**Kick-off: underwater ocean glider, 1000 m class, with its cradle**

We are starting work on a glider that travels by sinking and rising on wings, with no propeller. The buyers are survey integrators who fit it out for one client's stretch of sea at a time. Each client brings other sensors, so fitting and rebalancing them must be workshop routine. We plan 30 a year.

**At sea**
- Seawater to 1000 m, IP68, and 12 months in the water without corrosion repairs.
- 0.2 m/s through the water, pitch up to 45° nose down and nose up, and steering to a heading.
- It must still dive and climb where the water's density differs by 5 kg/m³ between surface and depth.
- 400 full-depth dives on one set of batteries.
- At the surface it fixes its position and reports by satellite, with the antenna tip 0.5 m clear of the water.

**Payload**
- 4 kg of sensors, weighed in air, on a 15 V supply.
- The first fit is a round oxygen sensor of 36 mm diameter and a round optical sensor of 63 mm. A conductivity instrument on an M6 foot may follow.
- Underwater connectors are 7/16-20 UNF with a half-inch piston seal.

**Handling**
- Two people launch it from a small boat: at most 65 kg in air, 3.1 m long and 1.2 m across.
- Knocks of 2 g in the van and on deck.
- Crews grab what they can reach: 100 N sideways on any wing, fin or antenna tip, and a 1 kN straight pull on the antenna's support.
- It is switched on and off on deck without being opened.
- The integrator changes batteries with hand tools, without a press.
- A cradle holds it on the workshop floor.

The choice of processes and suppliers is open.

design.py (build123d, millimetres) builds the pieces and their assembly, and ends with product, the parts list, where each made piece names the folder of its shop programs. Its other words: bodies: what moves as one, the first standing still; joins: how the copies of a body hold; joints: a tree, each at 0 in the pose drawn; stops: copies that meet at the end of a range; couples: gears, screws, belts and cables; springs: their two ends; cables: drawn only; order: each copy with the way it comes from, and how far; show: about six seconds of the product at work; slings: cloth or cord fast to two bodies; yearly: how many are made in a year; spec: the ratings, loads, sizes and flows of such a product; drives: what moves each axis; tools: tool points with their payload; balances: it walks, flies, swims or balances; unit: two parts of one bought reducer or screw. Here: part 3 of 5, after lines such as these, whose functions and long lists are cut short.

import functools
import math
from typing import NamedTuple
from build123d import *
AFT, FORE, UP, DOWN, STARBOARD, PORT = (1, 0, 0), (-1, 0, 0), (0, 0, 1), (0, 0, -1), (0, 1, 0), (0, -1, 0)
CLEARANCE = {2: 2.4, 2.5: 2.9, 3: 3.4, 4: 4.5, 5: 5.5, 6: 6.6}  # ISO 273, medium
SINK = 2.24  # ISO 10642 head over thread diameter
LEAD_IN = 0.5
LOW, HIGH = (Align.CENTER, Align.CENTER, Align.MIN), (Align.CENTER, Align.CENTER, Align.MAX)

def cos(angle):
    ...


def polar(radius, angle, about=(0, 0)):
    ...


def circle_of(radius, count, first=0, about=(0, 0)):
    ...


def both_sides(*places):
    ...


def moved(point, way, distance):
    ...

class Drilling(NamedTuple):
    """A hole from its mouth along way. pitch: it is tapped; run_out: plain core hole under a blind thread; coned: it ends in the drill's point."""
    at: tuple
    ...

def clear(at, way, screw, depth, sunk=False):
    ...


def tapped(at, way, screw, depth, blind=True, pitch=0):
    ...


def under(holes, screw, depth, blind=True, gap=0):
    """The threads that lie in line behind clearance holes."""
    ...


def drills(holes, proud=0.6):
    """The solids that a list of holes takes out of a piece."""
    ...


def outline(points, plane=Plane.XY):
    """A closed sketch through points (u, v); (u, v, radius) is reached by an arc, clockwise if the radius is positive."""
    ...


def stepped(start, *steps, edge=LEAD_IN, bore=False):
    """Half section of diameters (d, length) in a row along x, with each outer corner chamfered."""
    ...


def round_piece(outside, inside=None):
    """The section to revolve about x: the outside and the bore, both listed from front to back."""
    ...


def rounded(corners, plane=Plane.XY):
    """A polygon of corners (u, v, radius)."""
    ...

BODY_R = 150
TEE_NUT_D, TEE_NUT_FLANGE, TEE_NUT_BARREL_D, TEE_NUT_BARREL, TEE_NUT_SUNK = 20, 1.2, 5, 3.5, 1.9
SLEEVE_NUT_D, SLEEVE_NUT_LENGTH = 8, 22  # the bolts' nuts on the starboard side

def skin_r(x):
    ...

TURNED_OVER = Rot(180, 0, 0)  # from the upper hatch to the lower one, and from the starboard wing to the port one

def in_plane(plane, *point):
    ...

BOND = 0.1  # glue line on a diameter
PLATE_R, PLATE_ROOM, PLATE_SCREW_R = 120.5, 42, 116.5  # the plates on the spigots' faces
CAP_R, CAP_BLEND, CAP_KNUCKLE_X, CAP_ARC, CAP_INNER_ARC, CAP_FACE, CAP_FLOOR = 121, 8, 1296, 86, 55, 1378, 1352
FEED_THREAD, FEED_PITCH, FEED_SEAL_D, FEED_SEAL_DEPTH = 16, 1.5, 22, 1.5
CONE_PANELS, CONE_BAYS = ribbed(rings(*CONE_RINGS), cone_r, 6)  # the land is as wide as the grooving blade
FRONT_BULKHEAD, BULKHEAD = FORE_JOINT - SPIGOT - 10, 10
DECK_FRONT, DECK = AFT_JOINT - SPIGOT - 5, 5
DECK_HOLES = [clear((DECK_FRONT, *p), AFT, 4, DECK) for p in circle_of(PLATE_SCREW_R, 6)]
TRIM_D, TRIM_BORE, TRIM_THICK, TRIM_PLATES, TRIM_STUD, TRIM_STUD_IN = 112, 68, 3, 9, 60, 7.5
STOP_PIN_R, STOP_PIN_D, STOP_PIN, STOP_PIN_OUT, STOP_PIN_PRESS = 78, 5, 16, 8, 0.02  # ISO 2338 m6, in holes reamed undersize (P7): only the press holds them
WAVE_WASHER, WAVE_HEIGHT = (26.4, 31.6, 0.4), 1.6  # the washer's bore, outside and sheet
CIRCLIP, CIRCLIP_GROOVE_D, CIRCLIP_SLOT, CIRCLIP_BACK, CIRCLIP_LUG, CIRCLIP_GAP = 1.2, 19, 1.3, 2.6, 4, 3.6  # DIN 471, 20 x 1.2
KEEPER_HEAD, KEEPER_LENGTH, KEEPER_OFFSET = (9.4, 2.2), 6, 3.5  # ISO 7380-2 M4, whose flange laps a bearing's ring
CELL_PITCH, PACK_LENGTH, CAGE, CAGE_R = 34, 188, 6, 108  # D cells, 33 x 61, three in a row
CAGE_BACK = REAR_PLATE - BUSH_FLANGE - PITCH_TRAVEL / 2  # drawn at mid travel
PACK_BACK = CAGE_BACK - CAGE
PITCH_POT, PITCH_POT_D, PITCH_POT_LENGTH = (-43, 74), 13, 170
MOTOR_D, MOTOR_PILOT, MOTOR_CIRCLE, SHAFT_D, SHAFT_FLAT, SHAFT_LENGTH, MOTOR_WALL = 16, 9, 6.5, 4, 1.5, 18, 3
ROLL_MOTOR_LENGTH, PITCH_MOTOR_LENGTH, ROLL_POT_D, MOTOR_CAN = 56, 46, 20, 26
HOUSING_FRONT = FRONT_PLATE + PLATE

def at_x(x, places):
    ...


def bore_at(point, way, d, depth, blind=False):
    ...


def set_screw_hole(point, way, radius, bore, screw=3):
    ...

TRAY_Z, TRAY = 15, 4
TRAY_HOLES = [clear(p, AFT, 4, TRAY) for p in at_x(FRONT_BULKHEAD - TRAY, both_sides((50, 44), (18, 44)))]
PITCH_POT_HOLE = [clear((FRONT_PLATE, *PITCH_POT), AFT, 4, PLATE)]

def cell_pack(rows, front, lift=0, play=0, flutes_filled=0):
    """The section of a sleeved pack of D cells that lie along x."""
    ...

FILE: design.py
def make_pitch_pot_body():
    with BuildPart() as body:
        with BuildSketch(Plane((HOUSING_FRONT, *PITCH_POT), x_dir=STARBOARD, z_dir=AFT)):
            Circle(PITCH_POT_D / 2)
        extrude(amount=PITCH_POT_LENGTH)
        add(drills([*under(PITCH_POT_HOLE, 4, 9.5), bore_at((HOUSING_FRONT + PITCH_POT_LENGTH, *PITCH_POT), FORE, 4.1, PITCH_POT_LENGTH - 20, True)]), mode=Mode.SUBTRACT)
    return body.part


def make_pitch_pot_rod():
    with BuildPart() as rod:
        with BuildSketch(Plane((PACK_BACK, *PITCH_POT), x_dir=STARBOARD, z_dir=AFT)):
            RegularPolygon(3.5, 6, major_radius=False)
        extrude(amount=-3)
        with Locations((CAGE_BACK - 0.5, *PITCH_POT)):
            Cylinder(2, PITCH_POT_LENGTH + 15, rotation=(0, 90, 0), align=HIGH)
    return rod.part


MOTOR_THREADS = [tapped((0, 0, s), FORE, 2, 4) for s in (MOTOR_CIRCLE, -MOTOR_CIRCLE)]

def servo_case(*steps):
    """A round case with its face on x = 0, a pilot and two tapped holes; steps run from its back end."""
    with BuildPart() as case:
        revolve(round_piece(stepped(-sum(s[1] for s in steps), *steps, (MOTOR_PILOT - 0.02, 1.5), edge=0.3)), Axis.X)
        add(drills([*MOTOR_THREADS, bore_at((1.5, 0, 0), FORE, SHAFT_D + 0.06, 9.5, True)]), mode=Mode.SUBTRACT)
    return case.part


def make_roll_gearmotor():
    return servo_case((MOTOR_D - 0.4, MOTOR_CAN), (MOTOR_D, ROLL_MOTOR_LENGTH - MOTOR_CAN))


def make_pitch_gearmotor():
    return servo_case((MOTOR_D - 0.4, MOTOR_CAN), (MOTOR_D, PITCH_MOTOR_LENGTH - MOTOR_CAN))


def make_roll_pot():
    return servo_case((ROLL_POT_D, 24))


def make_output_shaft(length=SHAFT_LENGTH):
    """Along x from inside its case, with a flat underneath."""
    with BuildPart() as shaft:
        revolve(round_piece(stepped(-8, (SHAFT_D - 0.01, length + 8), edge=0.3)), Axis.X)
        with Locations((4, 0, -SHAFT_FLAT)):
            Box(length, SHAFT_D, 2, align=(Align.MIN, Align.CENTER, Align.MAX), mode=Mode.SUBTRACT)
    return shaft.part


# ---------------------------------------------------------------- buoyancy engine
# Reservoir > boost pump > filter > main pump > check valve > block > feed-through > bladder; the solenoid valve lets the oil back.
# It is filled with 900 cm3 of oil. Reservoir and lines hold 923 at the fore stop, so the bladder lies flat 1.7 mm before it and the sea never loads the reservoir;
# they keep 48 at the aft stop, which leaves 852 in the bladder. The deck is filled and bled by itself, standing on the cylinder's end with the bleed screw uppermost, so that
# the diaphragm's fold hangs down. With the end cap on, the pump lifts the oil to the feed-through's mouth, and the bladder is screwed on empty.
RESERVOIR = (0, 20)
RESERVOIR_AXIS, ON_RESERVOIR = Axis((0, *RESERVOIR), AFT), Pos(0, *RESERVOIR)
BOTH_POTS = [Location(), ON_RESERVOIR * TURNED_OVER * ON_RESERVOIR.inverse()]
CYLINDER_BORE, PISTON_D, STROKE = 136, 128, 64  # 136.8 cm2 x 6.4 cm = 876 cm3
FLANGE_D, FLANGE, CYLINDER_FLANGE, FLANGE_SCREW_R = 164, 6, 5, 77
DIAPHRAGM, DIAPHRAGM_D, CONVOLUTION, SQUEEZED = 1, 146, 22, 0.8  # rim and middle are squeezed 20% against solid stops
CUP_FRONT = DECK_FRONT - FLANGE
CROWN = CUP_FRONT - DIAPHRAGM  # the piston's crown, drawn half full
PISTON_LENGTH, PISTON_RING, PISTON_PLAY, PISTON_WALL, PISTON_CROWN, CROWN_PLATE, CROWN_PLATE_D = 50, 8, 0.6, 8, 12, 2, 122
CROWN_BOLT_D, CROWN_BOLT_STOP_D, CROWN_HOLE_D, CROWN_SINK, CROWN_BOLT_TIP = 8, 11.5, 16, 19.4, CROWN - PISTON_CROWN - 6
CYLINDER_D, CYLINDER_FLOOR, CYLINDER_VENT = 142, CROWN - STROKE / 2 - PISTON_LENGTH, 20
CYLINDER_FRONT = CYLINDER_FLOOR - 5
# The spring presses with 17 to 69 N, so that the oil always fills out the diaphragm's fold, and that centres the piston
SPRING_D, SPRING_WIRE, SPRING_COILS, SPRING_FREE, SPRING_SEAT_D, SPRING_SEAT = 40, 2.5, 8, 125, 41, 2
SPRING_FRONT, SPRING_BACK = CYLINDER_FLOOR - SPRING_SEAT, CROWN - PISTON_CROWN
CUP_D, CUP_FLOOR = 144, CUP_FRONT + CROWN_PLATE + STROKE / 2
CUP_BACK = CUP_FLOOR + 12
# A hairpin leads from the piston's skirt to each pot. Its slot ends 2.5 ahead of the furthest that the diaphragm's fold rolls
LEVER_D, LEVER_BEND, LEVER_Y, LEVER_IN, LEVER_SLOT = 3, 4, (60, 78), 12, 5
LEVER_FRONT, WIPER_X, WIPER = CROWN - PISTON_LENGTH - 28, CROWN - PISTON_LENGTH + 4, 10
OIL_POT_Y, OIL_POT_SIDE, OIL_POT_LENGTH, OIL_POT_TRAVEL = 90, 12, 96, 70
BLOCK, BLOCK_HALF, BLOCK_HEIGHT, VALVE_Y, GALLERY_D = 24, 28, 30, 19, 4.2
BLOCK_BACK, GALLERY_X = CUP_BACK + BLOCK, CUP_BACK + 9
# A tube with an O-ring at each end floats between block and feed-through: it can lean 1.2 degrees, and takes up 1.5 mm between their bores
STAB_D, STAB_DEPTH, STAB_PLAY, STAB_IN, STAB_FLOAT, STAB_NECK_D, STAB_BODY_D, STAB_BORE_D = 10, 17.5, 0.1, 11, 0.5, 9, 12, 4
STAB_LAND, STAB_GROOVE_START, STAB_GROOVE, STAB_GROOVE_D = 5, 1.7, 2.15, 7.7
FEED_BORE_D, FEED_HEX, FEED_HEAD = 5, 25, 14
# The solenoid valve's cavity is cut from one side in one set-up: thread, chamber, lead-in and reamed seat. The O-ring on its nose is squeezed 20%
VALVE_SEAT_D, VALVE_SEAT_MOUTH, VALVE_NOSE, VALVE_PLAY, VALVE_GROOVE_X, VALVE_GROOVE, VALVE_GROOVE_D = 6, 7, 22.5, 0.1, -20.5, 1.4, 4.4
PUMP, PUMP_D, PUMP_LENGTH, PUMP_PILOT, PUMP_PORT_Y = (0, -86), 32, 38, 14, 8
PUMP_MOTOR_D, PUMP_MOTOR_LENGTH, PUMP_SHAFT = 35, 68, 14
BRIDGE_LENGTH, BRIDGE_HALF, BRIDGE_HEIGHT, BRIDGE_WEB, BRIDGE_GAP = 34, 26, 32, 4, 32
BRIDGE_FRONT, PUMP_FRONT = DECK_FRONT - BRIDGE_LENGTH, DECK_FRONT + DECK
COUPLING_D, COUPLING_HUB, COUPLING_DISC = 16, 8, 6  # Oldham: the shafts end 6 apart, and may be 1 mm out of line
COUPLING_X = BRIDGE_FRONT + 2 + PUMP_SHAFT - COUPLING_HUB
BOOST, BOOST_PORT_Y = (-58, -66), 7
SUCTION = (-48, 10)
DECK_CABLE, DECK_CABLE_D = (92, -8), 20  # the end cap's leads come through here, plugs and all
TUBE_D, TUBE_WALL, TUBE_BEND, TUBE_SOCKET = 4, 0.5, 10, 8
FITTING, FILTER, CHECK_VALVE = 16, 30, 24
BLADDER_FRONT, BLADDER_LENGTH, BLADDER_D = 1405, 160, 66  # drawn half full; 98 across when full
# Its bonded stem ends in a button with 19 fine holes, on which the empty bladder lies: 101 bar shears its 2 mm wall with 0.6 MPa
BLADDER_WALL, BLADDER_NECK_D, STEM_D, STEM_COLLAR, BUTTON, BUTTON_HOLE, BUTTON_PITCH = 2, 14, 10, 8, 2, 0.5, 1
# The tail board stands on the deck's open side, where its sockets are reached with the engine drawn out of the hull
TAIL_BOARD, TAIL_BOARD_R, TAIL_BOARD_ANGLE, TAIL_STANDOFF, BOARD = (70, 46), 84.5, -35, 20, 1.6
TAIL_BOARD_OWN_HOLES = both_sides((30, -8.5), (30, 18.5))
ON_TAIL_BOARD = Plane((DECK_FRONT - TAIL_STANDOFF, *polar(TAIL_BOARD_R, TAIL_BOARD_ANGLE)), x_dir=(0, *polar(1, TAIL_BOARD_ANGLE + 90)), z_dir=FORE)

FLANGE_HOLES = [clear(p, AFT, 4, CYLINDER_FLANGE + FLANGE) for p in at_x(CUP_FRONT - CYLINDER_FLANGE, circle_of(FLANGE_SCREW_R, 8, 22.5, RESERVOIR))]
CROWN_HOLE = [Drilling((CUP_FRONT + CROWN_PLATE, *RESERVOIR), FORE, CROWN_HOLE_D, CROWN_PLATE, CROWN_SINK)]
CROWN_BOLT_KEY, CROWN_BOLT_SOCKET = 4, 4  # a hexagon in its tip holds it while its nut is turned
BLEED_PORT = [tapped((CUP_BACK, 0, RESERVOIR[1] + CYLINDER_BORE / 2 - DIAPHRAGM - 2.1), FORE, 4, CUP_BACK - CUP_FLOOR, blind=False)]  # in the corner of the cup's floor
LEVER_HOLES = [Drilling(p, AFT, LEVER_D - 0.07, LEVER_IN, blind=True, reamed=True, coned=True) for p in at_x(CROWN - PISTON_LENGTH, both_sides((LEVER_Y[0], RESERVOIR[1])))]
BLOCK_HOLES = [clear(p, FORE, 4, BLOCK) for p in at_x(BLOCK_BACK, both_sides((10, 10), (10, -10)))]
TAIL_BOARD_THREADS = [tapped(in_plane(ON_TAIL_BOARD, u, v, -TAIL_STANDOFF), AFT, 3, DECK, blind=False) for u, v in TAIL_BOARD_OWN_HOLES]
SUCTION_PORT = tapped((CUP_BACK, *SUCTION), FORE, 5, CUP_BACK - CUP_FLOOR, blind=False)
CUP_HOLES = [*under(BLOCK_HOLES, 4, 7.2), SUCTION_PORT, *BLEED_PORT, bore_at((CUP_BACK, -VALVE_Y, 0), FORE, 3, CUP_BACK - CUP_FLOOR),
             *(clear((DECK_FRONT, *h.at[1:]), FORE, 4, FLANGE) for h in FLANGE_HOLES)]
CHECK_PORT, SOLENOID_PORT = (BLOCK_BACK, VALVE_Y, 0), (BLOCK_BACK, -VALVE_Y, 0)
BLOCK_PORTS = [Drilling((BLOCK_BACK, 0, 0), FORE, STAB_D, STAB_DEPTH, STAB_D + 1.4, blind=True, reamed=True), tapped(CHECK_PORT, FORE, 8, 8.5, pitch=1), tapped(SOLENOID_PORT, FORE, 10, 8.5, pitch=1)]
BLOCK_WAYS = [bore_at(CHECK_PORT, FORE, 5, STAB_DEPTH, True), bore_at(SOLENOID_PORT, FORE, 9, STAB_DEPTH, True)]
VALVE_SEAT = [Drilling(moved(SOLENOID_PORT, FORE, STAB_DEPTH), FORE, VALVE_SEAT_D, BLOCK - STAB_DEPTH, VALVE_SEAT_MOUTH, reamed=True, sink_angle=60)]
RETURN_RECESS = [bore_at((CUP_BACK, -VALVE_Y, 0), AFT, 9.5, 1.2, True)]
GALLERY = [bore_at((GALLERY_X, BLOCK_HALF, 0), PORT, GALLERY_D, BLOCK_HALF + VALVE_Y - 2), tapped((GALLERY_X, BLOCK_HALF, 0), PORT, 5, 7.2)]
PUMP_HOLES = [clear((DECK_FRONT, 0, PUMP[1] + s), AFT, 3, DECK, True) for s in (12, -12)]
BRIDGE_HOLES = [clear(p, FORE, 3, DECK) for p in at_x(PUMP_FRONT, both_sides((21, PUMP[1] + 10), (21, PUMP[1] - 10)))]
PUMP_MOTOR_HOLES = [clear(p, FORE, 3, BRIDGE_WEB) for p in at_x(BRIDGE_FRONT + BRIDGE_WEB, circle_of(13, 4, 45, PUMP))]
BOOST_HOLES = [clear((PUMP_FRONT, BOOST[0], BOOST[1] + s), FORE, 3, DECK) for s in (11, -11)]
OIL_POT_HOLES = [clear((PUMP_FRONT, side * OIL_POT_Y, RESERVOIR[1] + s), FORE, 3, DECK) for side in (1, -1) for s in (4, -4)]
PUMP_PILOT_HOLE = [Drilling((DECK_FRONT, *PUMP), AFT, PUMP_PILOT, DECK, reamed=True)]
DECK_DRILLED = DECK_HOLES + under(FLANGE_HOLES, 4, DECK, blind=False) + PUMP_HOLES + PUMP_PILOT_HOLE + TAIL_BOARD_THREADS + [clear((DECK_FRONT, *h.at[1:]), AFT, 3, DECK) for h in BRIDGE_HOLES + BOOST_HOLES + OIL_POT_HOLES]
PUMP_IN, PUMP_OUT = at_x(PUMP_FRONT + PUMP_LENGTH, both_sides((-PUMP_PORT_Y, PUMP[1])))
BOOST_IN, BOOST_OUT = ((DECK_FRONT, BOOST[0] + s, BOOST[1]) for s in (-BOOST_PORT_Y, BOOST_PORT_Y))
FITTING_SEATS = [(CUP_BACK, *SUCTION), BOOST_IN, BOOST_OUT, PUMP_OUT]
TUBES = {  # the ends, where they bottom in their fittings, and the x of the cross run
    "Suction tube": (moved(FITTING_SEATS[0], AFT, FITTING - TUBE_SOCKET), moved(BOOST_IN, AFT, FITTING - TUBE_SOCKET), 1302),
    "Boost tube": (moved(BOOST_OUT, AFT, FITTING - TUBE_SOCKET), moved(PUMP_IN, AFT, FILTER - TUBE_SOCKET), 1320),
    "Pressure tube": (moved(PUMP_OUT, AFT, FITTING - TUBE_SOCKET), moved(CHECK_PORT, AFT, CHECK_VALVE - TUBE_SOCKET), 1334)}

CYLINDER = stepped(CYLINDER_FRONT, (CYLINDER_D, CUP_FRONT - CYLINDER_FLANGE - CYLINDER_FRONT), (FLANGE_D, CYLINDER_FLANGE))
CYLINDER_INSIDE = [(CYLINDER_FRONT, CYLINDER_VENT / 2), (SPRING_FRONT, CYLINDER_VENT / 2), (SPRING_FRONT, SPRING_SEAT_D / 2), (CYLINDER_FLOOR, SPRING_SEAT_D / 2), (CYLINDER_FLOOR, CYLINDER_BORE / 2),
                   (CUP_FRONT - SQUEEZED - LEAD_IN, CYLINDER_BORE / 2), (CUP_FRONT - SQUEEZED, CYLINDER_BORE / 2 + LEAD_IN), *((x, DIAPHRAGM_D / 2 + 0.75) for x in (CUP_FRONT - SQUEEZED, CUP_FRONT))]
CUP = stepped(CUP_FRONT, (FLANGE_D, FLANGE), (CUP_D, CUP_BACK - DECK_FRONT))
CUP_INSIDE = [(CUP_FRONT, CYLINDER_BORE / 2 - DIAPHRAGM + LEAD_IN), (CUP_FRONT + LEAD_IN, CYLINDER_BORE / 2 - DIAPHRAGM), (CUP_FLOOR, CYLINDER_BORE / 2 - DIAPHRAGM), (CUP_FLOOR, 0), (CUP_BACK, 0)]
PISTON = stepped(CROWN - PISTON_LENGTH, (CYLINDER_BORE - PISTON_PLAY, PISTON_RING), (PISTON_D, PISTON_LENGTH - PISTON_RING), edge=1)
PISTON_INSIDE = [*((x, PISTON_D / 2 - PISTON_WALL) for x in (CROWN - PISTON_LENGTH, SPRING_BACK - SPRING_SEAT)), *((x, SPRING_SEAT_D / 2) for x in (SPRING_BACK - SPRING_SEAT, SPRING_BACK)),
                 (SPRING_BACK, 0), (CROWN, 0)]
PISTON_HOLE = [bore_at((CROWN, *RESERVOIR), FORE, CROWN_BOLT_D + 0.2, PISTON_CROWN)]
CROWN_BOLT_THREAD = 9
CROWN_BOLT_PILOT = [Drilling((CROWN_BOLT_TIP, *RESERVOIR), AFT, CROWN_BOLT_KEY, CROWN_BOLT_SOCKET + 2, blind=True, coned=True)]
CROWN_BOLT = [(CROWN_BOLT_TIP, CROWN_BOLT_D / 2 - LEAD_IN), (CROWN_BOLT_TIP + LEAD_IN, CROWN_BOLT_D / 2), (CROWN, CROWN_BOLT_D / 2), (CROWN, CROWN_BOLT_STOP_D / 2), (CROWN + SQUEEZED, CROWN_BOLT_STOP_D / 2),
              (CROWN + SQUEEZED, CROWN_HOLE_D / 2 - 0.05), (CUP_FRONT + CROWN_PLATE - (CROWN_SINK - CROWN_HOLE_D) / 2 - 0.05, CROWN_HOLE_D / 2 - 0.05),
              (CUP_FRONT + CROWN_PLATE - 0.2, CROWN_SINK / 2 - 0.2), (CUP_FRONT + CROWN_PLATE, CROWN_SINK / 2 - 0.2)]
FEED_FRONT, FEED_COLLAR_D, FEED_COLLAR, FEED_RELIEF = CAP_FLOOR - 1, 17, FEED_SEAL_DEPTH - 0.1, CAP_FACE - 4.15  # the collar backs the O-ring against the sea
FEED_THROUGH = [(FEED_FRONT, FEED_THREAD / 2 - 1), (FEED_FRONT + 1, FEED_THREAD / 2), (FEED_RELIEF, FEED_THREAD / 2), (FEED_RELIEF, FEED_THREAD / 2 - 1.2),
                (CAP_FACE - FEED_COLLAR, FEED_THREAD / 2 - 1.2), (CAP_FACE - FEED_COLLAR, FEED_COLLAR_D / 2), (CAP_FACE, FEED_COLLAR_D / 2)]
FEED_SOCKET = [Drilling((FEED_FRONT, 0, 0), AFT, STAB_D, STAB_IN + 2, STAB_D + 1.4, blind=True)]
BLADDER_PORT = [tapped((CAP_FACE + FEED_HEAD, 0, 0), FORE, 8, 9.5, pitch=1)._replace(coned=True)]
STAB_TIPS = (BLOCK_BACK + STAB_FLOAT - STAB_IN, FEED_FRONT - STAB_FLOAT + STAB_IN)
STAB_END = [(0, STAB_D / 2 - 0.6), *((s, d / 2) for s, d in ((0.8, STAB_D - STAB_PLAY), (STAB_GROOVE_START, STAB_D - STAB_PLAY), (STAB_GROOVE_START, STAB_GROOVE_D), (STAB_GROOVE_START + STAB_GROOVE, STAB_GROOVE_D),
                                                             (STAB_GROOVE_START + STAB_GROOVE, STAB_D - STAB_PLAY), (STAB_LAND, STAB_D - STAB_PLAY), (STAB_LAND, STAB_NECK_D), (STAB_IN, STAB_NECK_D), (STAB_IN, STAB_BODY_D)))]
TRANSFER_TUBE = [*((STAB_TIPS[0] + s, r) for s, r in STAB_END), *((STAB_TIPS[1] - s, r) for s, r in STAB_END[::-1])]
COUPLING_HOLES = [h for s in (0.5 * COUPLING_HUB, 1.5 * COUPLING_HUB + COUPLING_DISC) for h in set_screw_hole((COUPLING_X + s, *PUMP), UP, COUPLING_D / 2, SHAFT_D)]


def lever_slot():
    """It runs out through the cylinder's floor."""
    with BuildSketch(Plane.XZ.offset(LEVER_SLOT / 2 - LEVER_Y[0])) as sketch:
        with Locations((LEVER_FRONT + STROKE / 4 + 1, RESERVOIR[1])):
            SlotCenterToCenter(STROKE / 2, LEVER_SLOT)
            Rectangle(STROKE / 2, LEVER_SLOT, align=(Align.MAX, Align.CENTER))
    return sketch.sketch


def make_reservoir_cylinder():
    with BuildPart() as cylinder:
        revolve(ON_RESERVOIR * round_piece(CYLINDER, CYLINDER_INSIDE), RESERVOIR_AXIS)
        for side in BOTH_POTS:
            add(side * extrude(lever_slot(), PISTON_D / 4, dir=STARBOARD, mode=Mode.PRIVATE), mode=Mode.SUBTRACT)
        add(drills(FLANGE_HOLES), mode=Mode.SUBTRACT)
    return cylinder.part


def make_reservoir_cup():
    with BuildPart() as cup:
        revolve(ON_RESERVOIR * round_piece(CUP, CUP_INSIDE), RESERVOIR_AXIS)
        add(drills(CUP_HOLES), mode=Mode.SUBTRACT)
    return cup.part


def make_piston():
    with BuildPart() as piston:
        revolve(ON_RESERVOIR * round_piece(PISTON, PISTON_INSIDE), RESERVOIR_AXIS)
        add(drills(LEVER_HOLES + PISTON_HOLE), mode=Mode.SUBTRACT)
    return piston.part


def make_piston_spring():
    with BuildPart() as spring:
        Cylinder(SPRING_D / 2, SPRING_BACK - SPRING_FRONT, align=LOW)
        Hole(SPRING_D / 2 - SPRING_WIRE)
    return spring.part


LEVER_ENDS = [(x, y, RESERVOIR[1]) for x, y in zip((CROWN - PISTON_LENGTH + LEVER_IN - 1, WIPER_X + WIPER / 2), LEVER_Y)]


def make_pot_lever():
    a, b = LEVER_ENDS
    with BuildPart() as lever:
        with BuildLine() as line:
            FilletPolyline(a, (LEVER_FRONT, *a[1:]), (LEVER_FRONT, *b[1:]), b, radius=LEVER_BEND)
        with BuildSketch(Plane(a, z_dir=FORE)):
            Circle(LEVER_D / 2)
        sweep(path=line.line)
    return lever.part


def make_crown_bolt():
    with BuildPart() as bolt:
        revolve(ON_RESERVOIR * round_piece(CROWN_BOLT), RESERVOIR_AXIS)
        add(drills(CROWN_BOLT_PILOT), mode=Mode.SUBTRACT)
        with BuildSketch(Plane((CROWN_BOLT_TIP, *RESERVOIR), x_dir=STARBOARD, z_dir=AFT)):
            RegularPolygon(CROWN_BOLT_KEY / 2, 6, major_radius=False)
        extrude(amount=CROWN_BOLT_SOCKET, mode=Mode.SUBTRACT)
    return bolt.part


def crown_plate_plan():
    with BuildSketch(Plane.YZ.offset(CUP_FRONT)) as plan:
        with Locations(RESERVOIR):
            Circle(CROWN_PLATE_D / 2)
    return plan.sketch


def make_crown_plate():
    with BuildPart() as plate:
        extrude(crown_plate_plan(), CROWN_PLATE, dir=AFT)
        add(drills(CROWN_HOLE), mode=Mode.SUBTRACT)
    return plate.part


def make_diaphragm():
    wall, skirt, fold, t = CYLINDER_BORE / 2, PISTON_D / 2, CROWN - CONVOLUTION, DIAPHRAGM
    middle, bend = (wall + skirt) / 2, (wall - skirt) / 2
    section = [(CROWN, CROWN_BOLT_STOP_D / 2 + 0.25), (CROWN, skirt), (fold, skirt), (fold - bend, middle, bend), (fold, wall, bend), (CROWN, wall), (CROWN, DIAPHRAGM_D / 2), (CUP_FRONT, DIAPHRAGM_D / 2),
               (CUP_FRONT, wall - t), (fold, wall - t), (fold - bend + t, middle, t - bend), (fold, skirt + t, t - bend), (CUP_FRONT, skirt + t), (CUP_FRONT, CROWN_BOLT_STOP_D / 2 + 0.25)]
    with BuildPart() as diaphragm:
        revolve(ON_RESERVOIR * outline(section), RESERVOIR_AXIS)
    return diaphragm.part


OIL_POT_THREADS = [tapped((0, 0, s), FORE, 3, 6.5) for s in (4, -4)]


def make_oil_pot_body():
    """Its aft end is on x = 0, and its slot looks to -y."""
    with BuildPart() as body:
        Box(OIL_POT_LENGTH, OIL_POT_SIDE, OIL_POT_SIDE + 2, align=(Align.MAX, Align.CENTER, Align.CENTER))
        with Locations((WIPER_X - DECK_FRONT, 0, 0)):
            Box(OIL_POT_TRAVEL + WIPER, 8, 8.1, mode=Mode.SUBTRACT)
            Box(OIL_POT_TRAVEL + WIPER, OIL_POT_SIDE, 4.2, align=(Align.CENTER, Align.MAX, Align.CENTER), mode=Mode.SUBTRACT)
        add(drills(OIL_POT_THREADS), mode=Mode.SUBTRACT)
    return body.part


def make_oil_pot_wiper():
    with BuildPart() as wiper:
        with Locations((WIPER_X - DECK_FRONT, 0, 0)):
            Box(WIPER, 7.9, 8)
            Box(WIPER, OIL_POT_Y - LEVER_Y[1], 4, align=(Align.CENTER, Align.MAX, Align.CENTER))
        with Locations((WIPER_X - DECK_FRONT, LEVER_Y[1] - OIL_POT_Y, 0)):  # the eye for the lever
            Cylinder(LEVER_D / 2 + 2, WIPER, rotation=(0, 90, 0))
            Cylinder((LEVER_D + BOND) / 2, WIPER, rotation=(0, 90, 0), mode=Mode.SUBTRACT)
    return wiper.part


def deck_plan():
    with BuildSketch(Plane.YZ.offset(DECK_FRONT)) as plan:
        Circle(PLATE_R)
        with Locations(RESERVOIR):
            Circle(CUP_D / 2 + 0.25, mode=Mode.SUBTRACT)
        with Locations(DECK_CABLE):
            Circle(DECK_CABLE_D / 2, mode=Mode.SUBTRACT)
        with Locations(BOOST):
            SlotOverall(2 * BOOST_PORT_Y + 12, 12, mode=Mode.SUBTRACT)
    return plan.sketch


def make_engine_deck():
    with BuildPart() as deck:
        extrude(deck_plan(), DECK, dir=AFT)
        add(drills(DECK_DRILLED), mode=Mode.SUBTRACT)
    return deck.part


def make_valve_block():
    with BuildPart() as block:
        with Locations((CUP_BACK, 0, 0)):
            Box(BLOCK, 2 * BLOCK_HALF, BLOCK_HEIGHT, align=(Align.MIN, Align.CENTER, Align.CENTER))
        for holes in (BLOCK_HOLES + BLOCK_PORTS, BLOCK_WAYS, VALVE_SEAT, RETURN_RECESS, GALLERY[1:], GALLERY[:1]):
            add(drills(holes), mode=Mode.SUBTRACT)
    return block.part


def make_feed_through():
    with BuildPart() as feed:
        with BuildSketch(Plane.YZ.offset(CAP_FACE)):
            RegularPolygon(FEED_HEX / 2, 6, major_radius=False)
        extrude(amount=FEED_HEAD)
        revolve(round_piece(FEED_THROUGH), Axis.X)
        add(drills(BLADDER_PORT + FEED_SOCKET), mode=Mode.SUBTRACT)
        add(drills([bore_at(FEED_SOCKET[0].at, AFT, FEED_BORE_D, CAP_FACE + FEED_HEAD - FEED_FRONT)]), mode=Mode.SUBTRACT)
    return feed.part


def make_transfer_tube():
    with BuildPart() as tube:
        revolve(round_piece(TRANSFER_TUBE, [(x, STAB_BORE_D / 2) for x in STAB_TIPS]), Axis.X)
    return tube.part


def bridge_gap():
    half, front = BRIDGE_GAP / 2, BRIDGE_FRONT + BRIDGE_WEB
    return rounded([(DECK_FRONT + 10, -half, 0), (DECK_FRONT + 10, half, 0), (front, half, 3.5), (front, -half, 3.5)], Plane.XY.offset(PUMP[1] - BRIDGE_HEIGHT / 2))


BRIDGE_PILOT = [Drilling((BRIDGE_FRONT, *PUMP), AFT, PUMP_PILOT, BRIDGE_WEB, reamed=True)]
BRIDGE_THREADS = under(BRIDGE_HOLES, 3, 8)


def make_pump_bridge():
    with BuildPart() as bridge:
        with Locations((BRIDGE_FRONT, *PUMP)):
            Box(BRIDGE_LENGTH, 2 * BRIDGE_HALF, BRIDGE_HEIGHT, align=(Align.MIN, Align.CENTER, Align.CENTER))
        extrude(bridge_gap(), BRIDGE_HEIGHT, dir=UP, mode=Mode.SUBTRACT)
        add(drills(BRIDGE_PILOT + BRIDGE_THREADS + PUMP_MOTOR_HOLES), mode=Mode.SUBTRACT)
    return bridge.part


def make_pump_coupling():
    with BuildPart() as coupling:
        hub = (COUPLING_D, COUPLING_HUB)
        revolve(Pos(0, *PUMP) * round_piece(stepped(COUPLING_X, hub, (COUPLING_D - 1, COUPLING_DISC), hub)), Axis((0, *PUMP), AFT))
        ends = ((COUPLING_X, AFT), (COUPLING_X + 2 * COUPLING_HUB + COUPLING_DISC, FORE))
        add(drills([bore_at((x, *PUMP), way, SHAFT_D, COUPLING_HUB + 1, True) for x, way in ends]), mode=Mode.SUBTRACT)
        add(drills(COUPLING_HOLES), mode=Mode.SUBTRACT)
    return coupling.part


PUMP_MOTOR_THREADS = under(PUMP_MOTOR_HOLES, 3, 5)
PUMP_THREADS = under(PUMP_HOLES, 3, 6) + [tapped(p, FORE, 5, 6.5) for p in (PUMP_IN, PUMP_OUT)]
BOOST_THREADS = under(BOOST_HOLES, 3, 6) + [tapped(p, FORE, 5, 6.5) for p in (BOOST_IN, BOOST_OUT)]


def make_pump_motor():
    with BuildPart() as motor:
        revolve(Pos(0, *PUMP) * round_piece(stepped(BRIDGE_FRONT - PUMP_MOTOR_LENGTH, (PUMP_MOTOR_D, PUMP_MOTOR_LENGTH), (PUMP_PILOT - 0.02, 2))), Axis((0, *PUMP), AFT))
        add(drills([*PUMP_MOTOR_THREADS, bore_at((BRIDGE_FRONT + 2, *PUMP), FORE, SHAFT_D + 0.06, 10, True)]), mode=Mode.SUBTRACT)
    return motor.part


def make_main_pump():
    with BuildPart() as pump:
        revolve(Pos(0, *PUMP) * round_piece(stepped(PUMP_FRONT - 3, (PUMP_PILOT - 0.02, 3), (PUMP_D, PUMP_LENGTH))), Axis((0, *PUMP), AFT))
        add(drills([*PUMP_THREADS, bore_at((PUMP_FRONT - 3, *PUMP), AFT, SHAFT_D + 0.06, 11, True)]), mode=Mode.SUBTRACT)
    return pump.part


def make_boost_pump():
    with BuildPart() as pump:
        revolve(Pos(0, *BOOST) * round_piece(stepped(DECK_FRONT - 78, (24, 52), (30, 26))), Axis((0, *BOOST), AFT))
        add(drills(BOOST_THREADS), mode=Mode.SUBTRACT)
    return pump.part


def tube_fitting(thread, shank, flats, length):
    """A hexagonal fitting on x = 0 with its thread toward -x and a compression socket for the tube."""
    with BuildPart() as fitting:
        with BuildSketch(Plane.YZ):
            RegularPolygon(flats / 2, 6, major_radius=False, rotation=30)
        extrude(amount=length - 8)
        with BuildSketch(Plane.YZ.offset(length - 6)):  # the nut
            RegularPolygon(4, 6, major_radius=False, rotation=30)
        extrude(amount=6)
        revolve(round_piece([(-shank, thread / 2), (0, thread / 2), (0, 3.5), (length, 3.5)]), Axis.X)
        add(drills([bore_at((length, 0, 0), FORE, 2.5, length + shank)]), mode=Mode.SUBTRACT)
        add(drills([bore_at((length, 0, 0), FORE, TUBE_D, TUBE_SOCKET, True)]), mode=Mode.SUBTRACT)
    return fitting.part


def make_tube_fitting():
    return tube_fitting(5, 5, 8, FITTING)


def make_oil_filter():
    return tube_fitting(5, 5, 13, FILTER)


def make_check_valve():
    return tube_fitting(8, 7, 12, CHECK_VALVE)


def make_solenoid_valve():
    """A cartridge on x = 0: oil enters from the side and leaves by the nose."""
    with BuildPart() as valve:
        revolve(round_piece(stepped(-VALVE_NOSE, (VALVE_SEAT_D - VALVE_PLAY, VALVE_NOSE - 7), (10, 7), (19, 30), edge=0.3)), Axis.X)
        with BuildSketch(Plane.YZ.offset(VALVE_GROOVE_X - VALVE_GROOVE / 2)):
            Circle(VALVE_SEAT_D / 2)
            Circle(VALVE_GROOVE_D / 2, mode=Mode.SUBTRACT)
        extrude(amount=VALVE_GROOVE, mode=Mode.SUBTRACT)
        add(drills([bore_at((-VALVE_NOSE, 0, 0), AFT, 2, VALVE_NOSE - 12, True)]), mode=Mode.SUBTRACT)
        with Locations((-13.5, 0, 0)):
            Cylinder(0.75, 2 * VALVE_SEAT_D, rotation=(90, 0, 0), mode=Mode.SUBTRACT)
    return valve.part


def make_oil_tube(name):
    a, b, cross = TUBES[name]
    with BuildPart() as tube:
        with BuildLine() as line:
            FilletPolyline(a, (cross, *a[1:]), (cross, *b[1:]), b, radius=TUBE_BEND)
        with BuildSketch(Plane(a, z_dir=AFT)):
            Circle(TUBE_D / 2)
            Circle(TUBE_D / 2 - TUBE_WALL, mode=Mode.SUBTRACT)
        sweep(path=line.line)
    return tube.part


def make_bladder():
    neck, r, back = CAP_FACE + FEED_HEAD + STEM_COLLAR, BLADDER_D / 2, BLADDER_FRONT + BLADDER_LENGTH

    def wall(depth, neck_r):
        return [(neck, neck_r), (BLADDER_FRONT + r - math.sqrt((r - depth) ** 2 - neck_r ** 2), neck_r), (BLADDER_FRONT + r, r - depth, r - depth), (back - r, r - depth), (back - depth, 0, r - depth)]
    with BuildPart() as bladder:
        revolve(round_piece(wall(0, BLADDER_NECK_D / 2), wall(BLADDER_WALL, STEM_D / 2)), Axis.X)
    return bladder.part


def make_bladder_stem():
    seat, tip = CAP_FACE + FEED_HEAD, BLADDER_FRONT + BLADDER_WALL + BUTTON
    with BuildPart() as stem:
        revolve(round_piece([(seat - 8, 4), (seat, 4), (seat, STEM_D / 2), (tip - 1.5, STEM_D / 2), (tip, STEM_D / 2 - 1.5, 1.5)]), Axis.X)
        with BuildSketch(Plane.YZ.offset(seat)):
            RegularPolygon(BLADDER_NECK_D / 2, 6, major_radius=False)
        extrude(amount=STEM_COLLAR)
        add(drills([bore_at((seat - 8, 0, 0), AFT, FEED_BORE_D, tip - BUTTON - seat + 8, True)]), mode=Mode.SUBTRACT)
        with BuildSketch(Plane.YZ.offset(tip)):
            with Locations((0, 0), *circle_of(BUTTON_PITCH, 6), *circle_of(2 * BUTTON_PITCH, 12)):
                Circle(BUTTON_HOLE / 2)
        extrude(amount=-BUTTON, mode=Mode.SUBTRACT)
    return stem.part


# ---------------------------------------------------------------- electronics
TRAY_FRONT, TRAY_HALF, TRAY_SIDE_TOP, TRAY_SIDE_END, TRAY_BACK_HALF, TRAY_BACK_TOP, TRAY_BEND = 512, 72, 38, 724, 62, 54, 4
TRAY_WINDOW, TRAY_WINDOW_CORNER = (712, 22, 80), 6  # x of its middle, length, width
FIXED_ROWS, FIXED_FRONT, FIXED_LENGTH, FIXED_TOP_ROW = ((-2, 3), (-1, 4), (0, 5)), 552, 126, -3
MAIN_BOARD_X, MAIN_BOARD, BOARD_HOLES_APART = 625, (146, 110), (136, 100)
BOARD_POSTS = [(MAIN_BOARD_X + u * BOARD_HOLES_APART[0] / 2, v * BOARD_HOLES_APART[1] / 2) for u in (1, -1) for v in (1, -1)]
TRAY_TOP, BOARD_STANDOFF, SHELF_STANDOFF, SHELF = TRAY_Z + TRAY, 8, 25, 2
MAIN_BOARD_Z = TRAY_TOP + BOARD_STANDOFF
SHELF_Z = MAIN_BOARD_Z + BOARD + SHELF_STANDOFF
MODEM, MODEM_AT, GPS, GPS_AT = (100, 56, 18), (630, -14), (44, 24, 9), (630, 33)
COMPASS, COMPASS_X, REED, REED_X, REED_Z = (34, 34, 13), 531, (28, 6, 12), 527, 31
NOSE_SOCKET, NOSE_SOCKET_AT, NOSE_SOCKET_MOUTH = (28, 20, 12), (528, 32), (8, 8, 6)  # the transducer plugs in here, 34 inside the hull's mouth
FIXED_PLATE_INSET = 12
FIXED_HOLES = [clear((x, y, TRAY_TOP), DOWN, 4, TRAY) for x in (FIXED_FRONT + 20, FIXED_FRONT + FIXED_LENGTH - 20) for y in (1.5 * CELL_PITCH, -1.5 * CELL_PITCH)]  # over the valleys between cells
# The tray's front end stands on a foot that slides into the hull's first ring, with room for the ring to shrink
TRAY_FOOT_FRONT, TRAY_FOOT, TRAY_FOOT_R, TRAY_FOOT_RIM, TRAY_FOOT_BAR, TRAY_FOOT_TOP = TRAY_FRONT - 2, 14, CONE_BAYS[0][1] - 0.4, 8, 10, 24
TRAY_FOOT_HOLES = [clear((TRAY_FRONT + 6, y, TRAY_TOP), DOWN, 4, TRAY + TRAY_FOOT_BAR) for y in (50, -50)]
POST_THREADS = [tapped((x, y, TRAY_TOP), DOWN, 3, TRAY, blind=False) for x, y in BOARD_POSTS]
SHELF_HOLES = [clear((x, y, SHELF_Z + SHELF), DOWN, 3, SHELF) for x, y in BOARD_POSTS]
MODEM_HOLES = [clear((MODEM_AT[0] + u, MODEM_AT[1] + v, SHELF_Z), UP, 3, SHELF) for u in (44, -44) for v in (22, -22)]
GPS_HOLES = [clear((GPS_AT[0] + u, GPS_AT[1], SHELF_Z), UP, 3, SHELF) for u in (17, -17)]
COMPASS_HOLES = [clear((COMPASS_X + s, s, TRAY_TOP + COMPASS[2]), DOWN, 3, COMPASS[2]) for s in (13, -13)]
REED_HOLES = [clear((REED_X + u, side * (TRAY_HALF + REED[1]), REED_Z), (0, -side, 0), 3, REED[1]) for side in (1, -1) for u in (8, -8)]
NOSE_SOCKET_HOLES = [clear((NOSE_SOCKET_AT[0] + 3, NOSE_SOCKET_AT[1] + v, TRAY_TOP + NOSE_SOCKET[2]), DOWN, 3, NOSE_SOCKET[2]) for v in (6.5, -6.5)]
NOSE_PLUG_AT = (NOSE_SOCKET_AT[0] - NOSE_SOCKET[0] / 2, NOSE_SOCKET_AT[1], TRAY_TOP + NOSE_SOCKET[2] / 2)
TRAY_DRILLED = TRAY_HOLES + FIXED_HOLES + [h._replace(depth=TRAY) for h in TRAY_FOOT_HOLES] + POST_THREADS + under(COMPASS_HOLES + REED_HOLES + NOSE_SOCKET_HOLES, 3, TRAY, blind=False)
FIXED_THREADS, MODEM_THREADS, GPS_THREADS = under(FIXED_HOLES, 4, 7.2), under(MODEM_HOLES, 3, 5), under(GPS_HOLES, 3, 5)


def bent_edge(root, outer, top, way):
    """The section of a flange bent up from the tray: from u = root to its outer face."""
    r, inner, start = TRAY_BEND, outer - way * TRAY, outer - way * (TRAY + TRAY_BEND)
    return [(root, TRAY_Z), (start, TRAY_Z), (outer, TRAY_TOP + r, -way * (r + TRAY)), (outer, top), (inner, top), (inner, TRAY_TOP + r), (start, TRAY_TOP, way * r), (root, TRAY_TOP)]


def make_electronics_tray():
    with BuildPart() as tray:
        extrude(outline(bent_edge(0, TRAY_HALF, TRAY_SIDE_TOP, 1), Plane.YZ.offset(TRAY_FRONT)), TRAY_SIDE_END - TRAY_FRONT, dir=AFT)
        mirror(about=Plane.XZ)
        extrude(outline(bent_edge(TRAY_SIDE_END, FRONT_BULKHEAD, TRAY_BACK_TOP, 1), Plane.XZ), TRAY_BACK_HALF, both=True)
        with BuildSketch(Plane.XY.offset(TRAY_Z)):
            with Locations((TRAY_WINDOW[0], 0)):
                RectangleRounded(*TRAY_WINDOW[1:], TRAY_WINDOW_CORNER)
        extrude(amount=TRAY, mode=Mode.SUBTRACT)
        add(drills(TRAY_DRILLED), mode=Mode.SUBTRACT)
    return tray.part


def make_tray_foot():
    with BuildPart() as foot:
        revolve(round_piece(stepped(TRAY_FOOT_FRONT, (2 * TRAY_FOOT_R, TRAY_FOOT), edge=2)), Axis.X)
        with BuildSketch(Plane.YZ.offset(TRAY_FOOT_FRONT)) as cut:
            Circle(TRAY_FOOT_R - TRAY_FOOT_RIM)
            with Locations((0, TRAY_Z - TRAY_FOOT_BAR)):
                Rectangle(2 * TRAY_FOOT_R, TRAY_FOOT_R, align=(Align.CENTER, Align.MIN), mode=Mode.SUBTRACT)
            fillet(cut.vertices(), 6)
            for half, z in ((TRAY_HALF + 0.5, TRAY_Z), (TRAY_FOOT_R, TRAY_FOOT_TOP)):
                with Locations((0, z)):
                    Rectangle(2 * half, TRAY_FOOT_R, align=(Align.CENTER, Align.MIN))
        extrude(amount=TRAY_FOOT, mode=Mode.SUBTRACT)
        add(drills(TRAY_FOOT_HOLES), mode=Mode.SUBTRACT)
    return foot.part


def make_window_grommet():
    x, length, width = TRAY_WINDOW
    with BuildPart() as grommet:
        for z, height, lap in ((TRAY_Z - 1, 1, 2), (TRAY_Z, TRAY, 0), (TRAY_TOP, 1, 2)):
            with BuildSketch(Plane((x, 0, z))):
                RectangleRounded(length + 2 * lap, width + 2 * lap, TRAY_WINDOW_CORNER + lap)
                RectangleRounded(length - 2, width - 2, TRAY_WINDOW_CORNER - 1, mode=Mode.SUBTRACT)
            extrude(amount=height)
    return grommet.part

def shelf_plan():
    with BuildSketch(Plane.XY.offset(SHELF_Z)) as plan:
        with Locations((MAIN_BOARD_X, 0)):
            RectangleRounded(*MAIN_BOARD, 5)
        with Locations(*(h.at[:2] for h in SHELF_HOLES + MODEM_HOLES + GPS_HOLES)):
            Circle(CLEARANCE[3] / 2, mode=Mode.SUBTRACT)
    return plan.sketch


def make_radio_shelf():
    with BuildPart() as shelf:
        extrude(shelf_plan(), SHELF, dir=UP)
    return shelf.part


PEG_HOLE, PEG_INSET, PEGS_APART = 3, 4.65, 22.7  # for the pegs of Molex Micro-Fit 3.0 headers


def bare_board(size, holes, pegs=()):
    with BuildPart() as board:
        with BuildSketch():
            Rectangle(*size)
            with Locations(*holes):
                Circle(1.6, mode=Mode.SUBTRACT)
            for peg in pegs:
                with Locations(peg):
                    Circle(PEG_HOLE / 2, mode=Mode.SUBTRACT)
        extrude(amount=BOARD)
    return board.part


MAIN_BOARD_HOLES = [(x - MAIN_BOARD_X, y) for x, y in BOARD_POSTS]
# The keyed sockets, from each board's middle: those on an edge open outward, the others upward
MAIN_SOCKETS = {"harness": (MAIN_BOARD[0] / 2, -27.5), "main pack": (MAIN_BOARD[0] / 2, -3), "pitch": (MAIN_BOARD[0] / 2, 12), "roll": (MAIN_BOARD[0] / 2, 29), "fixed pack": (-MAIN_BOARD[0] / 2, -32),
                "pump": (48, -48), "compass": (-66, 0), "transducer": (-66, 26), "on": (-50, 47), "off": (-50, -47), "modem": (-18, -48), "GPS": (5, 47)}
TAIL_SOCKETS = {"harness": (4, 15), "pump in": (-20, 15), "pump": (-30, 5), "boost": (-19, 4), "valve": (-11, 4), "test port": (-2, 4), "pressure": (16, -18), "radio": (18, 3), "antenna": (30, 3),
                "optode": (-17, -8), "puck": (-3, -8), "sail": (11, -8), "port pot": (-27, -18), "starboard pot": (27, -18)}


def make_main_board():
    edge = MAIN_BOARD[0] / 2 - PEG_INSET
    pegs = [(edge, MAIN_SOCKETS["main pack"][1]), (-edge, MAIN_SOCKETS["fixed pack"][1]), *((edge, MAIN_SOCKETS["harness"][1] + s * PEGS_APART / 2) for s in (1, -1))]
    return bare_board(MAIN_BOARD, MAIN_BOARD_HOLES, pegs)


def make_tail_board():
    return bare_board(TAIL_BOARD, TAIL_BOARD_OWN_HOLES)


def make_fixed_battery():
    with BuildPart() as pack:
        extrude(cell_pack(FIXED_ROWS, FIXED_FRONT, FIXED_TOP_ROW), FIXED_LENGTH, dir=AFT)
        with Locations((FIXED_FRONT + FIXED_PLATE_INSET, 0, TRAY_Z)):  # its potted mounting plate, whose inserts end 1.5 clear of the cans
            Box(FIXED_LENGTH - 2 * FIXED_PLATE_INSET, 3.5 * CELL_PITCH, TRAY_Z - FIXED_TOP_ROW, align=(Align.MIN, Align.CENTER, Align.MAX))
        add(drills(FIXED_THREADS), mode=Mode.SUBTRACT)
    return pack.part


def module_case(size, foot, holes):
    with BuildPart() as case:
        with Locations(foot):
            Box(*size, align=LOW)
        fillet(case.edges().filter_by(Axis.Z), 2)
        add(drills(holes), mode=Mode.SUBTRACT)
    return case.part


def make_modem():
    return module_case(MODEM, (*MODEM_AT, SHELF_Z + SHELF), MODEM_THREADS)


def make_gps_receiver():
    return module_case(GPS, (*GPS_AT, SHELF_Z + SHELF), GPS_THREADS)


def make_compass():
    return module_case(COMPASS, (COMPASS_X, 0, TRAY_TOP), COMPASS_HOLES)


def make_transducer_socket():
    depth, width, height = NOSE_SOCKET_MOUTH
    with BuildPart() as case:
        add(module_case(NOSE_SOCKET, (*NOSE_SOCKET_AT, TRAY_TOP), NOSE_SOCKET_HOLES))
        with BuildSketch(Plane(NOSE_PLUG_AT, x_dir=STARBOARD, z_dir=AFT)):
            Rectangle(width, height)
            Rectangle(2, height / 2 + 1.5, align=(Align.CENTER, Align.MIN))  # the key
        extrude(amount=depth, mode=Mode.SUBTRACT)
    return case.part


def make_reed_switch():
    return module_case(REED, (0, 0, -REED[2] / 2), [clear((u, REED[1] / 2, 0), PORT, 3, REED[1]) for u in (8, -8)])


# ---------------------------------------------------------------- cradle; its frame is the room's, with the floor at z = 0
AXIS_HEIGHT, ROLLED = 284, 18
CRADLE_FRONT, CRADLE_LENGTH, CRADLE_HALF, TIMBER = 592, 604, 185, 20
FOOT_WIDTH, PLANKS, PLANK_WIDTH, CROSS_HEIGHT, POST_INSET, POST_INNER, POST_TOP_HALF, POST_TOP, POST_ROUND = 100, 4, 91, 100, 10, 70, 178, 8, 8
CRADLE_MIDDLE, DECK_TOP = CRADLE_FRONT + CRADLE_LENGTH / 2, 2 * TIMBER
CROSS_X = POST_INSET + 1.5 * TIMBER  # from the cradle's end, as are the sizes of the boards below
PLANK_Y = [(k - (PLANKS - 1) / 2) * (2 * CRADLE_HALF - PLANK_WIDTH) / (PLANKS - 1) for k in range(PLANKS)]
POST_X = [CRADLE_FRONT + POST_INSET + TIMBER / 2, CRADLE_FRONT + CRADLE_LENGTH - POST_INSET - TIMBER / 2]
SEAT_R = [skin_r(POST_X[0] - TIMBER / 2) - 0.5, BODY_R]  # as cut out; the fore seats are then shaped to the fairing
PILOT = 2.8
LONG_SCREWS = [Drilling((CROSS_X, y, 0), UP, 4.5, TIMBER, 8) for y in PLANK_Y]
FOOT_SCREWS = [Drilling((FOOT_WIDTH - 20, y, 0), UP, 4.5, TIMBER, 8) for y in PLANK_Y]
POST_SCREWS = [Drilling((CROSS_X + TIMBER / 2, y, DECK_TOP + z), FORE, 4.5, TIMBER, 8) for y, z in both_sides((105, 30), (155, 70))]
PLANK_HOLES = [h for end, way in ((-CRADLE_LENGTH / 2, 1), (CRADLE_LENGTH / 2, -1))
               for h in (Drilling((end + way * CROSS_X, 0, TIMBER), UP, 4.5, TIMBER), Drilling((end + way * (FOOT_WIDTH - 20), 0, TIMBER), UP, PILOT, 16, blind=True, coned=True))]
CROSS_PILOTS = [Drilling((CROSS_X, y, DECK_TOP), UP, PILOT, 31, blind=True, coned=True) for y in PLANK_Y]
POST_PILOTS = [Drilling((TIMBER / 2, *h.at[1:]), FORE, PILOT, TIMBER) for h in POST_SCREWS if h.at[1] > 0]
BRACE, BRACE_WIDTH, BRACE_THICK, BRACE_Y, BRACE_HOLES_AT = 75, 16, 2, 132, (25, 60)  # steel corner braces tie the cross boards to the outer planks
BRACE_HOLES = [Drilling(point, way, 4.5, BRACE_THICK, 8) for s in BRACE_HOLES_AT for point, way in (((s, 0, BRACE_THICK), DOWN), ((BRACE_THICK, 0, s), FORE))]
BRACE_CROSS_PILOTS = [Drilling((CROSS_X + TIMBER / 2, y, DECK_TOP + s), FORE, PILOT, 15, blind=True, coned=True) for y in (BRACE_Y, -BRACE_Y) for s in BRACE_HOLES_AT]
BRACE_PLANK_PILOTS = [Drilling((way * (CRADLE_LENGTH / 2 - CROSS_X - TIMBER / 2 - s), BRACE_Y - PLANK_Y[-1], DECK_TOP), DOWN, PILOT, 15, blind=True, coned=True) for way in (1, -1) for s in BRACE_HOLES_AT]


def make_cradle_foot():
    with BuildPart() as foot:
        Box(FOOT_WIDTH, 2 * CRADLE_HALF, TIMBER, align=(Align.MIN, Align.CENTER, Align.MIN))
        add(drills(LONG_SCREWS + FOOT_SCREWS), mode=Mode.SUBTRACT)
    return foot.part


def make_cradle_plank():
    with BuildPart() as plank:
        with Locations((0, 0, TIMBER)):
            Box(CRADLE_LENGTH, PLANK_WIDTH, TIMBER, align=LOW)
        add(drills(PLANK_HOLES), mode=Mode.SUBTRACT)
    return plank.part


def make_cradle_outer_plank():
    with BuildPart() as plank:
        add(make_cradle_plank())
        add(drills(BRACE_PLANK_PILOTS), mode=Mode.SUBTRACT)
    return plank.part


def cross_board_plan():
    with BuildSketch(Plane.YZ.offset(CROSS_X - TIMBER / 2)) as plan:
        with Locations((0, DECK_TOP)):
            Rectangle(2 * CRADLE_HALF, CROSS_HEIGHT, align=(Align.CENTER, Align.MIN))
        with Locations((0, AXIS_HEIGHT)):
            Circle(BODY_R + 3, mode=Mode.SUBTRACT)
    return plan.sketch


def make_cradle_cross_board():
    with BuildPart() as board:
        extrude(cross_board_plan(), TIMBER, dir=AFT)
        add(drills(POST_SCREWS + CROSS_PILOTS + BRACE_CROSS_PILOTS), mode=Mode.SUBTRACT)
    return board.part


def make_corner_brace():
    """Its heel is on the y axis."""
    t, r = BRACE_THICK, 1
    section = [(r + t, 0), (BRACE, 0), (BRACE, t), (r + t, t), (t, r + t, r), (t, BRACE), (0, BRACE), (0, r + t), (r + t, 0, -r - t)]
    with BuildPart() as brace:
        extrude(outline(section, Plane.XZ), BRACE_WIDTH / 2, both=True)
        add(drills(BRACE_HOLES), mode=Mode.SUBTRACT)
    return brace.part


def post_plan(seat):
    top = AXIS_HEIGHT + POST_TOP
    return outline([(POST_INNER, DECK_TOP), (CRADLE_HALF, DECK_TOP), (CRADLE_HALF, DECK_TOP + CROSS_HEIGHT), (POST_TOP_HALF, top - POST_ROUND),
                    (POST_TOP_HALF - POST_ROUND, top, -POST_ROUND), (BODY_R + 1, top),
                    polar(seat, -20, (0, AXIS_HEIGHT)) if seat < BODY_R else (seat, AXIS_HEIGHT), (POST_INNER, AXIS_HEIGHT - math.sqrt(seat ** 2 - POST_INNER ** 2), seat)], Plane.YZ.offset(-TIMBER / 2))


def make_cradle_aft_post():
    with BuildPart() as post:
        extrude(post_plan(SEAT_R[1]), TIMBER, dir=AFT)
        add(drills(POST_PILOTS), mode=Mode.SUBTRACT)
    return post.part


def make_cradle_starboard_post():
    with BuildPart() as post:
        extrude(post_plan(SEAT_R[0]), TIMBER, dir=AFT)
        with Locations((0, 0, AXIS_HEIGHT)):
            Cone(skin_r(POST_X[0] - TIMBER / 2 - 1), skin_r(POST_X[0] + TIMBER / 2 + 1), TIMBER + 2, rotation=(0, 90, 0), mode=Mode.SUBTRACT)
        add(drills(POST_PILOTS), mode=Mode.SUBTRACT)
    return post.part


def make_cradle_port_post():
    with BuildPart() as post:
        add(make_cradle_starboard_post())
        mirror(about=Plane.XZ, mode=Mode.REPLACE)
    return post.part


# ---------------------------------------------------------------- standard parts
KEYS, HEAD_R = {2: 1.5, 2.5: 2, 3: 2.5, 4: 3, 5: 4, 6: 5}, {2: 1.9, 2.5: 2.25, 3: 2.75, 4: 3.5, 5: 4.25, 6: 5}


@functools.cache
def make_screw(name):
    """ISO 4762, ISO 7380-2, ISO 10642, ISO 4026 or a wood screw, by its name; the shank points to -z."""
    kind, size = name.split()
    d, length = (float(v) for v in size.lstrip("M").split("x"))
    r = d / 2
    section, top, key = {
        "ISO4762": ([(0, d), (HEAD_R[d], d), (HEAD_R[d], 0), (r, 0)], d, KEYS[d]),
        "ISO7380-2": ([(0, KEEPER_HEAD[1]), (1.6, KEEPER_HEAD[1]), (3.7, 0.8, 4.5), (KEEPER_HEAD[0] / 2, 0.8), (KEEPER_HEAD[0] / 2, 0), (r, 0)], KEEPER_HEAD[1], KEYS[d] - 0.5),
        "ISO10642": ([(0, 0), (SINK * r, 0), (r, r - SINK * r)], 0, KEYS[d] - 0.5),
        "ISO4026": ([(0, 0), (r, 0)], 0, r),
        "WOOD": ([(0, 0), (d, 0), (r, -r)], 0, r)}[kind]
    tip = [(r, 1.2 * d - length), (0.15, -length)] if kind == "WOOD" else [(r, 0.12 * d - length), (r - 0.12 * d, -length)]
    with BuildPart() as screw:
        revolve(outline([*section, *tip, (0, -length)], Plane.XZ), Axis.Z)
        with BuildSketch(Plane.XY.offset(top)):
            RegularPolygon(key / 2, 6, major_radius=False)
        extrude(amount=-0.45 * d, mode=Mode.SUBTRACT)
    return screw.part


@functools.cache
def make_nut(d, flats, height, collar=0):
    """collar: the height of a nylon insert."""
    with BuildPart() as nut:
        with BuildSketch():
            RegularPolygon(flats / 2, 6, major_radius=False)
        extrude(amount=height)
        Cylinder(flats / 2 - 0.3, height + collar, align=LOW)
        Hole(d / 2)
    return nut.part


def make_trim_stud():
    with BuildPart() as stud:
        Cylinder(2.5, TRIM_STUD, align=HIGH)
    return stud.part


SLEEVE_NUT_HOLE = [tapped((0, 0, -SLEEVE_NUT_LENGTH), UP, 6, SLEEVE_NUT_LENGTH - 4.5)._replace(run_out=0)]


def make_sleeve_nut():
    """Its countersunk head is on z = 0."""
    head, r = SINK * 3, SLEEVE_NUT_D / 2
    with BuildPart() as nut:
        revolve(outline([(0, 0), (head, 0), (r, r - head), (r, LEAD_IN - SLEEVE_NUT_LENGTH), (r - LEAD_IN, -SLEEVE_NUT_LENGTH), (0, -SLEEVE_NUT_LENGTH)], Plane.XZ), Axis.Z)
        add(drills(SLEEVE_NUT_HOLE), mode=Mode.SUBTRACT)
        with BuildSketch():
            RegularPolygon(2, 6, major_radius=False)
        extrude(amount=-2.7, mode=Mode.SUBTRACT)
    return nut.part


def make_tee_nut():
    """Its barrel's mouth is on z = 0, and its flange below."""
    with BuildPart() as nut:
        Cylinder(TEE_NUT_BARREL_D / 2, TEE_NUT_BARREL, align=HIGH)
        with Locations((0, 0, -TEE_NUT_BARREL)):
            Cylinder(TEE_NUT_D / 2, TEE_NUT_FLANGE, align=HIGH)
        Hole(2)
    return nut.part


def make_stop_pin():
    with BuildPart() as pin:
        Cylinder(STOP_PIN_D / 2, STOP_PIN, align=LOW)
        chamfer(pin.edges().filter_by(GeomType.CIRCLE), LEAD_IN)
    return pin.part


def make_circlip():
    inner, across = CIRCLIP_GROOVE_D / 2, CIRCLIP_GAP / 2 + CIRCLIP_LUG / 2
    with BuildPart() as ring:
        with BuildSketch():
            with Locations((0, 0.2 * CIRCLIP_BACK)):
                Circle(inner + 0.8 * CIRCLIP_BACK)
            with Locations(*both_sides((across, -0.6 * inner))):
                Rectangle(CIRCLIP_LUG, inner + CIRCLIP_LUG, align=(Align.CENTER, Align.MAX))
            Circle(inner + CIRCLIP_LUG, mode=Mode.INTERSECT)
            Circle(inner, mode=Mode.SUBTRACT)
            Rectangle(CIRCLIP_GAP, inner + 2 * CIRCLIP_LUG, align=(Align.CENTER, Align.MAX), mode=Mode.SUBTRACT)
            with Locations(*both_sides((across, -math.sqrt((inner + CIRCLIP_LUG / 2) ** 2 - across ** 2)))):  # for the pliers
                Circle(1, mode=Mode.SUBTRACT)
        extrude(amount=CIRCLIP)
    return ring.part


def make_wave_washer():
    """At its working height; it is 3 high when free."""
    bore, outside, sheet = WAVE_WASHER
    rims = [Edge.make_spline([(*polar(d / 2, a), (WAVE_HEIGHT - sheet) / 2 * (1 + cos(3 * a))) for a in range(0, 360, 10)], periodic=True) for d in (bore, outside)]
    with BuildPart() as washer:
        extrude(Face.make_surface_from_curves(*rims), sheet, dir=UP)
    return washer.part


@functools.cache
def make_ring(bore, outside, length, align=LOW):
    """A spacer, an insert or a bearing's ring, along z."""
    with BuildPart() as ring:
        Cylinder(outside / 2, length, align=align)
        Hole(bore / 2)
    return ring.part


def make_inner_ring(bore, outside, width):
    return make_ring(bore, bore + 0.32 * (outside - bore), width)


def make_outer_ring(bore, outside, width):
    return make_ring(bore + 0.32 * (outside - bore) + 0.6, outside, width)


@functools.cache
def make_o_ring(bore, cord):
    with BuildPart() as ring:
        Torus((bore + cord) / 2, cord / 2)
    return ring.part


@functools.cache
def make_grommet(hole, wall):
    """For a hole in a wall that lies under z = 0."""
    r, rim, bore = hole / 2, hole / 2 + 2, hole / 2 - 1.5
    with BuildPart() as grommet:
        revolve(outline([(bore, 1.5), (rim, 1.5), (rim, 0), (r, 0), (r, -wall), (rim, -wall), (rim, -wall - 1.5), (bore, -wall - 1.5)], Plane.XZ), Axis.Z)
    return grommet.part


STANDOFF_STUD, STANDOFF_THREAD = 6, 7


@functools.cache
def make_standoff(length):
    """M3, male at the foot and female at the head; it stands on z = 0."""
    with BuildPart() as standoff:
        with BuildSketch():
            RegularPolygon(2.75, 6, major_radius=False)
        extrude(amount=length)
        Cylinder(1.5, STANDOFF_STUD, align=HIGH)
        with Locations((0, 0, length)):
            Cylinder(1.5, min(STANDOFF_THREAD, length - 2), align=HIGH, mode=Mode.SUBTRACT)
    return standoff.part


# ---------------------------------------------------------------- where the copies stand, in the vehicle's frame
VEHICLE = Pos(0, 0, AXIS_HEIGHT) * Rot(ROLLED, 0, 0)
HERE, END_FOR_END, ALONG_X = Location(), Rot(0, 0, 180), Rot(0, 90, 0)
CRADLE_ENDS = [Pos(CRADLE_FRONT, 0, 0), Pos(CRADLE_FRONT + CRADLE_LENGTH, 0, 0) * END_FOR_END]
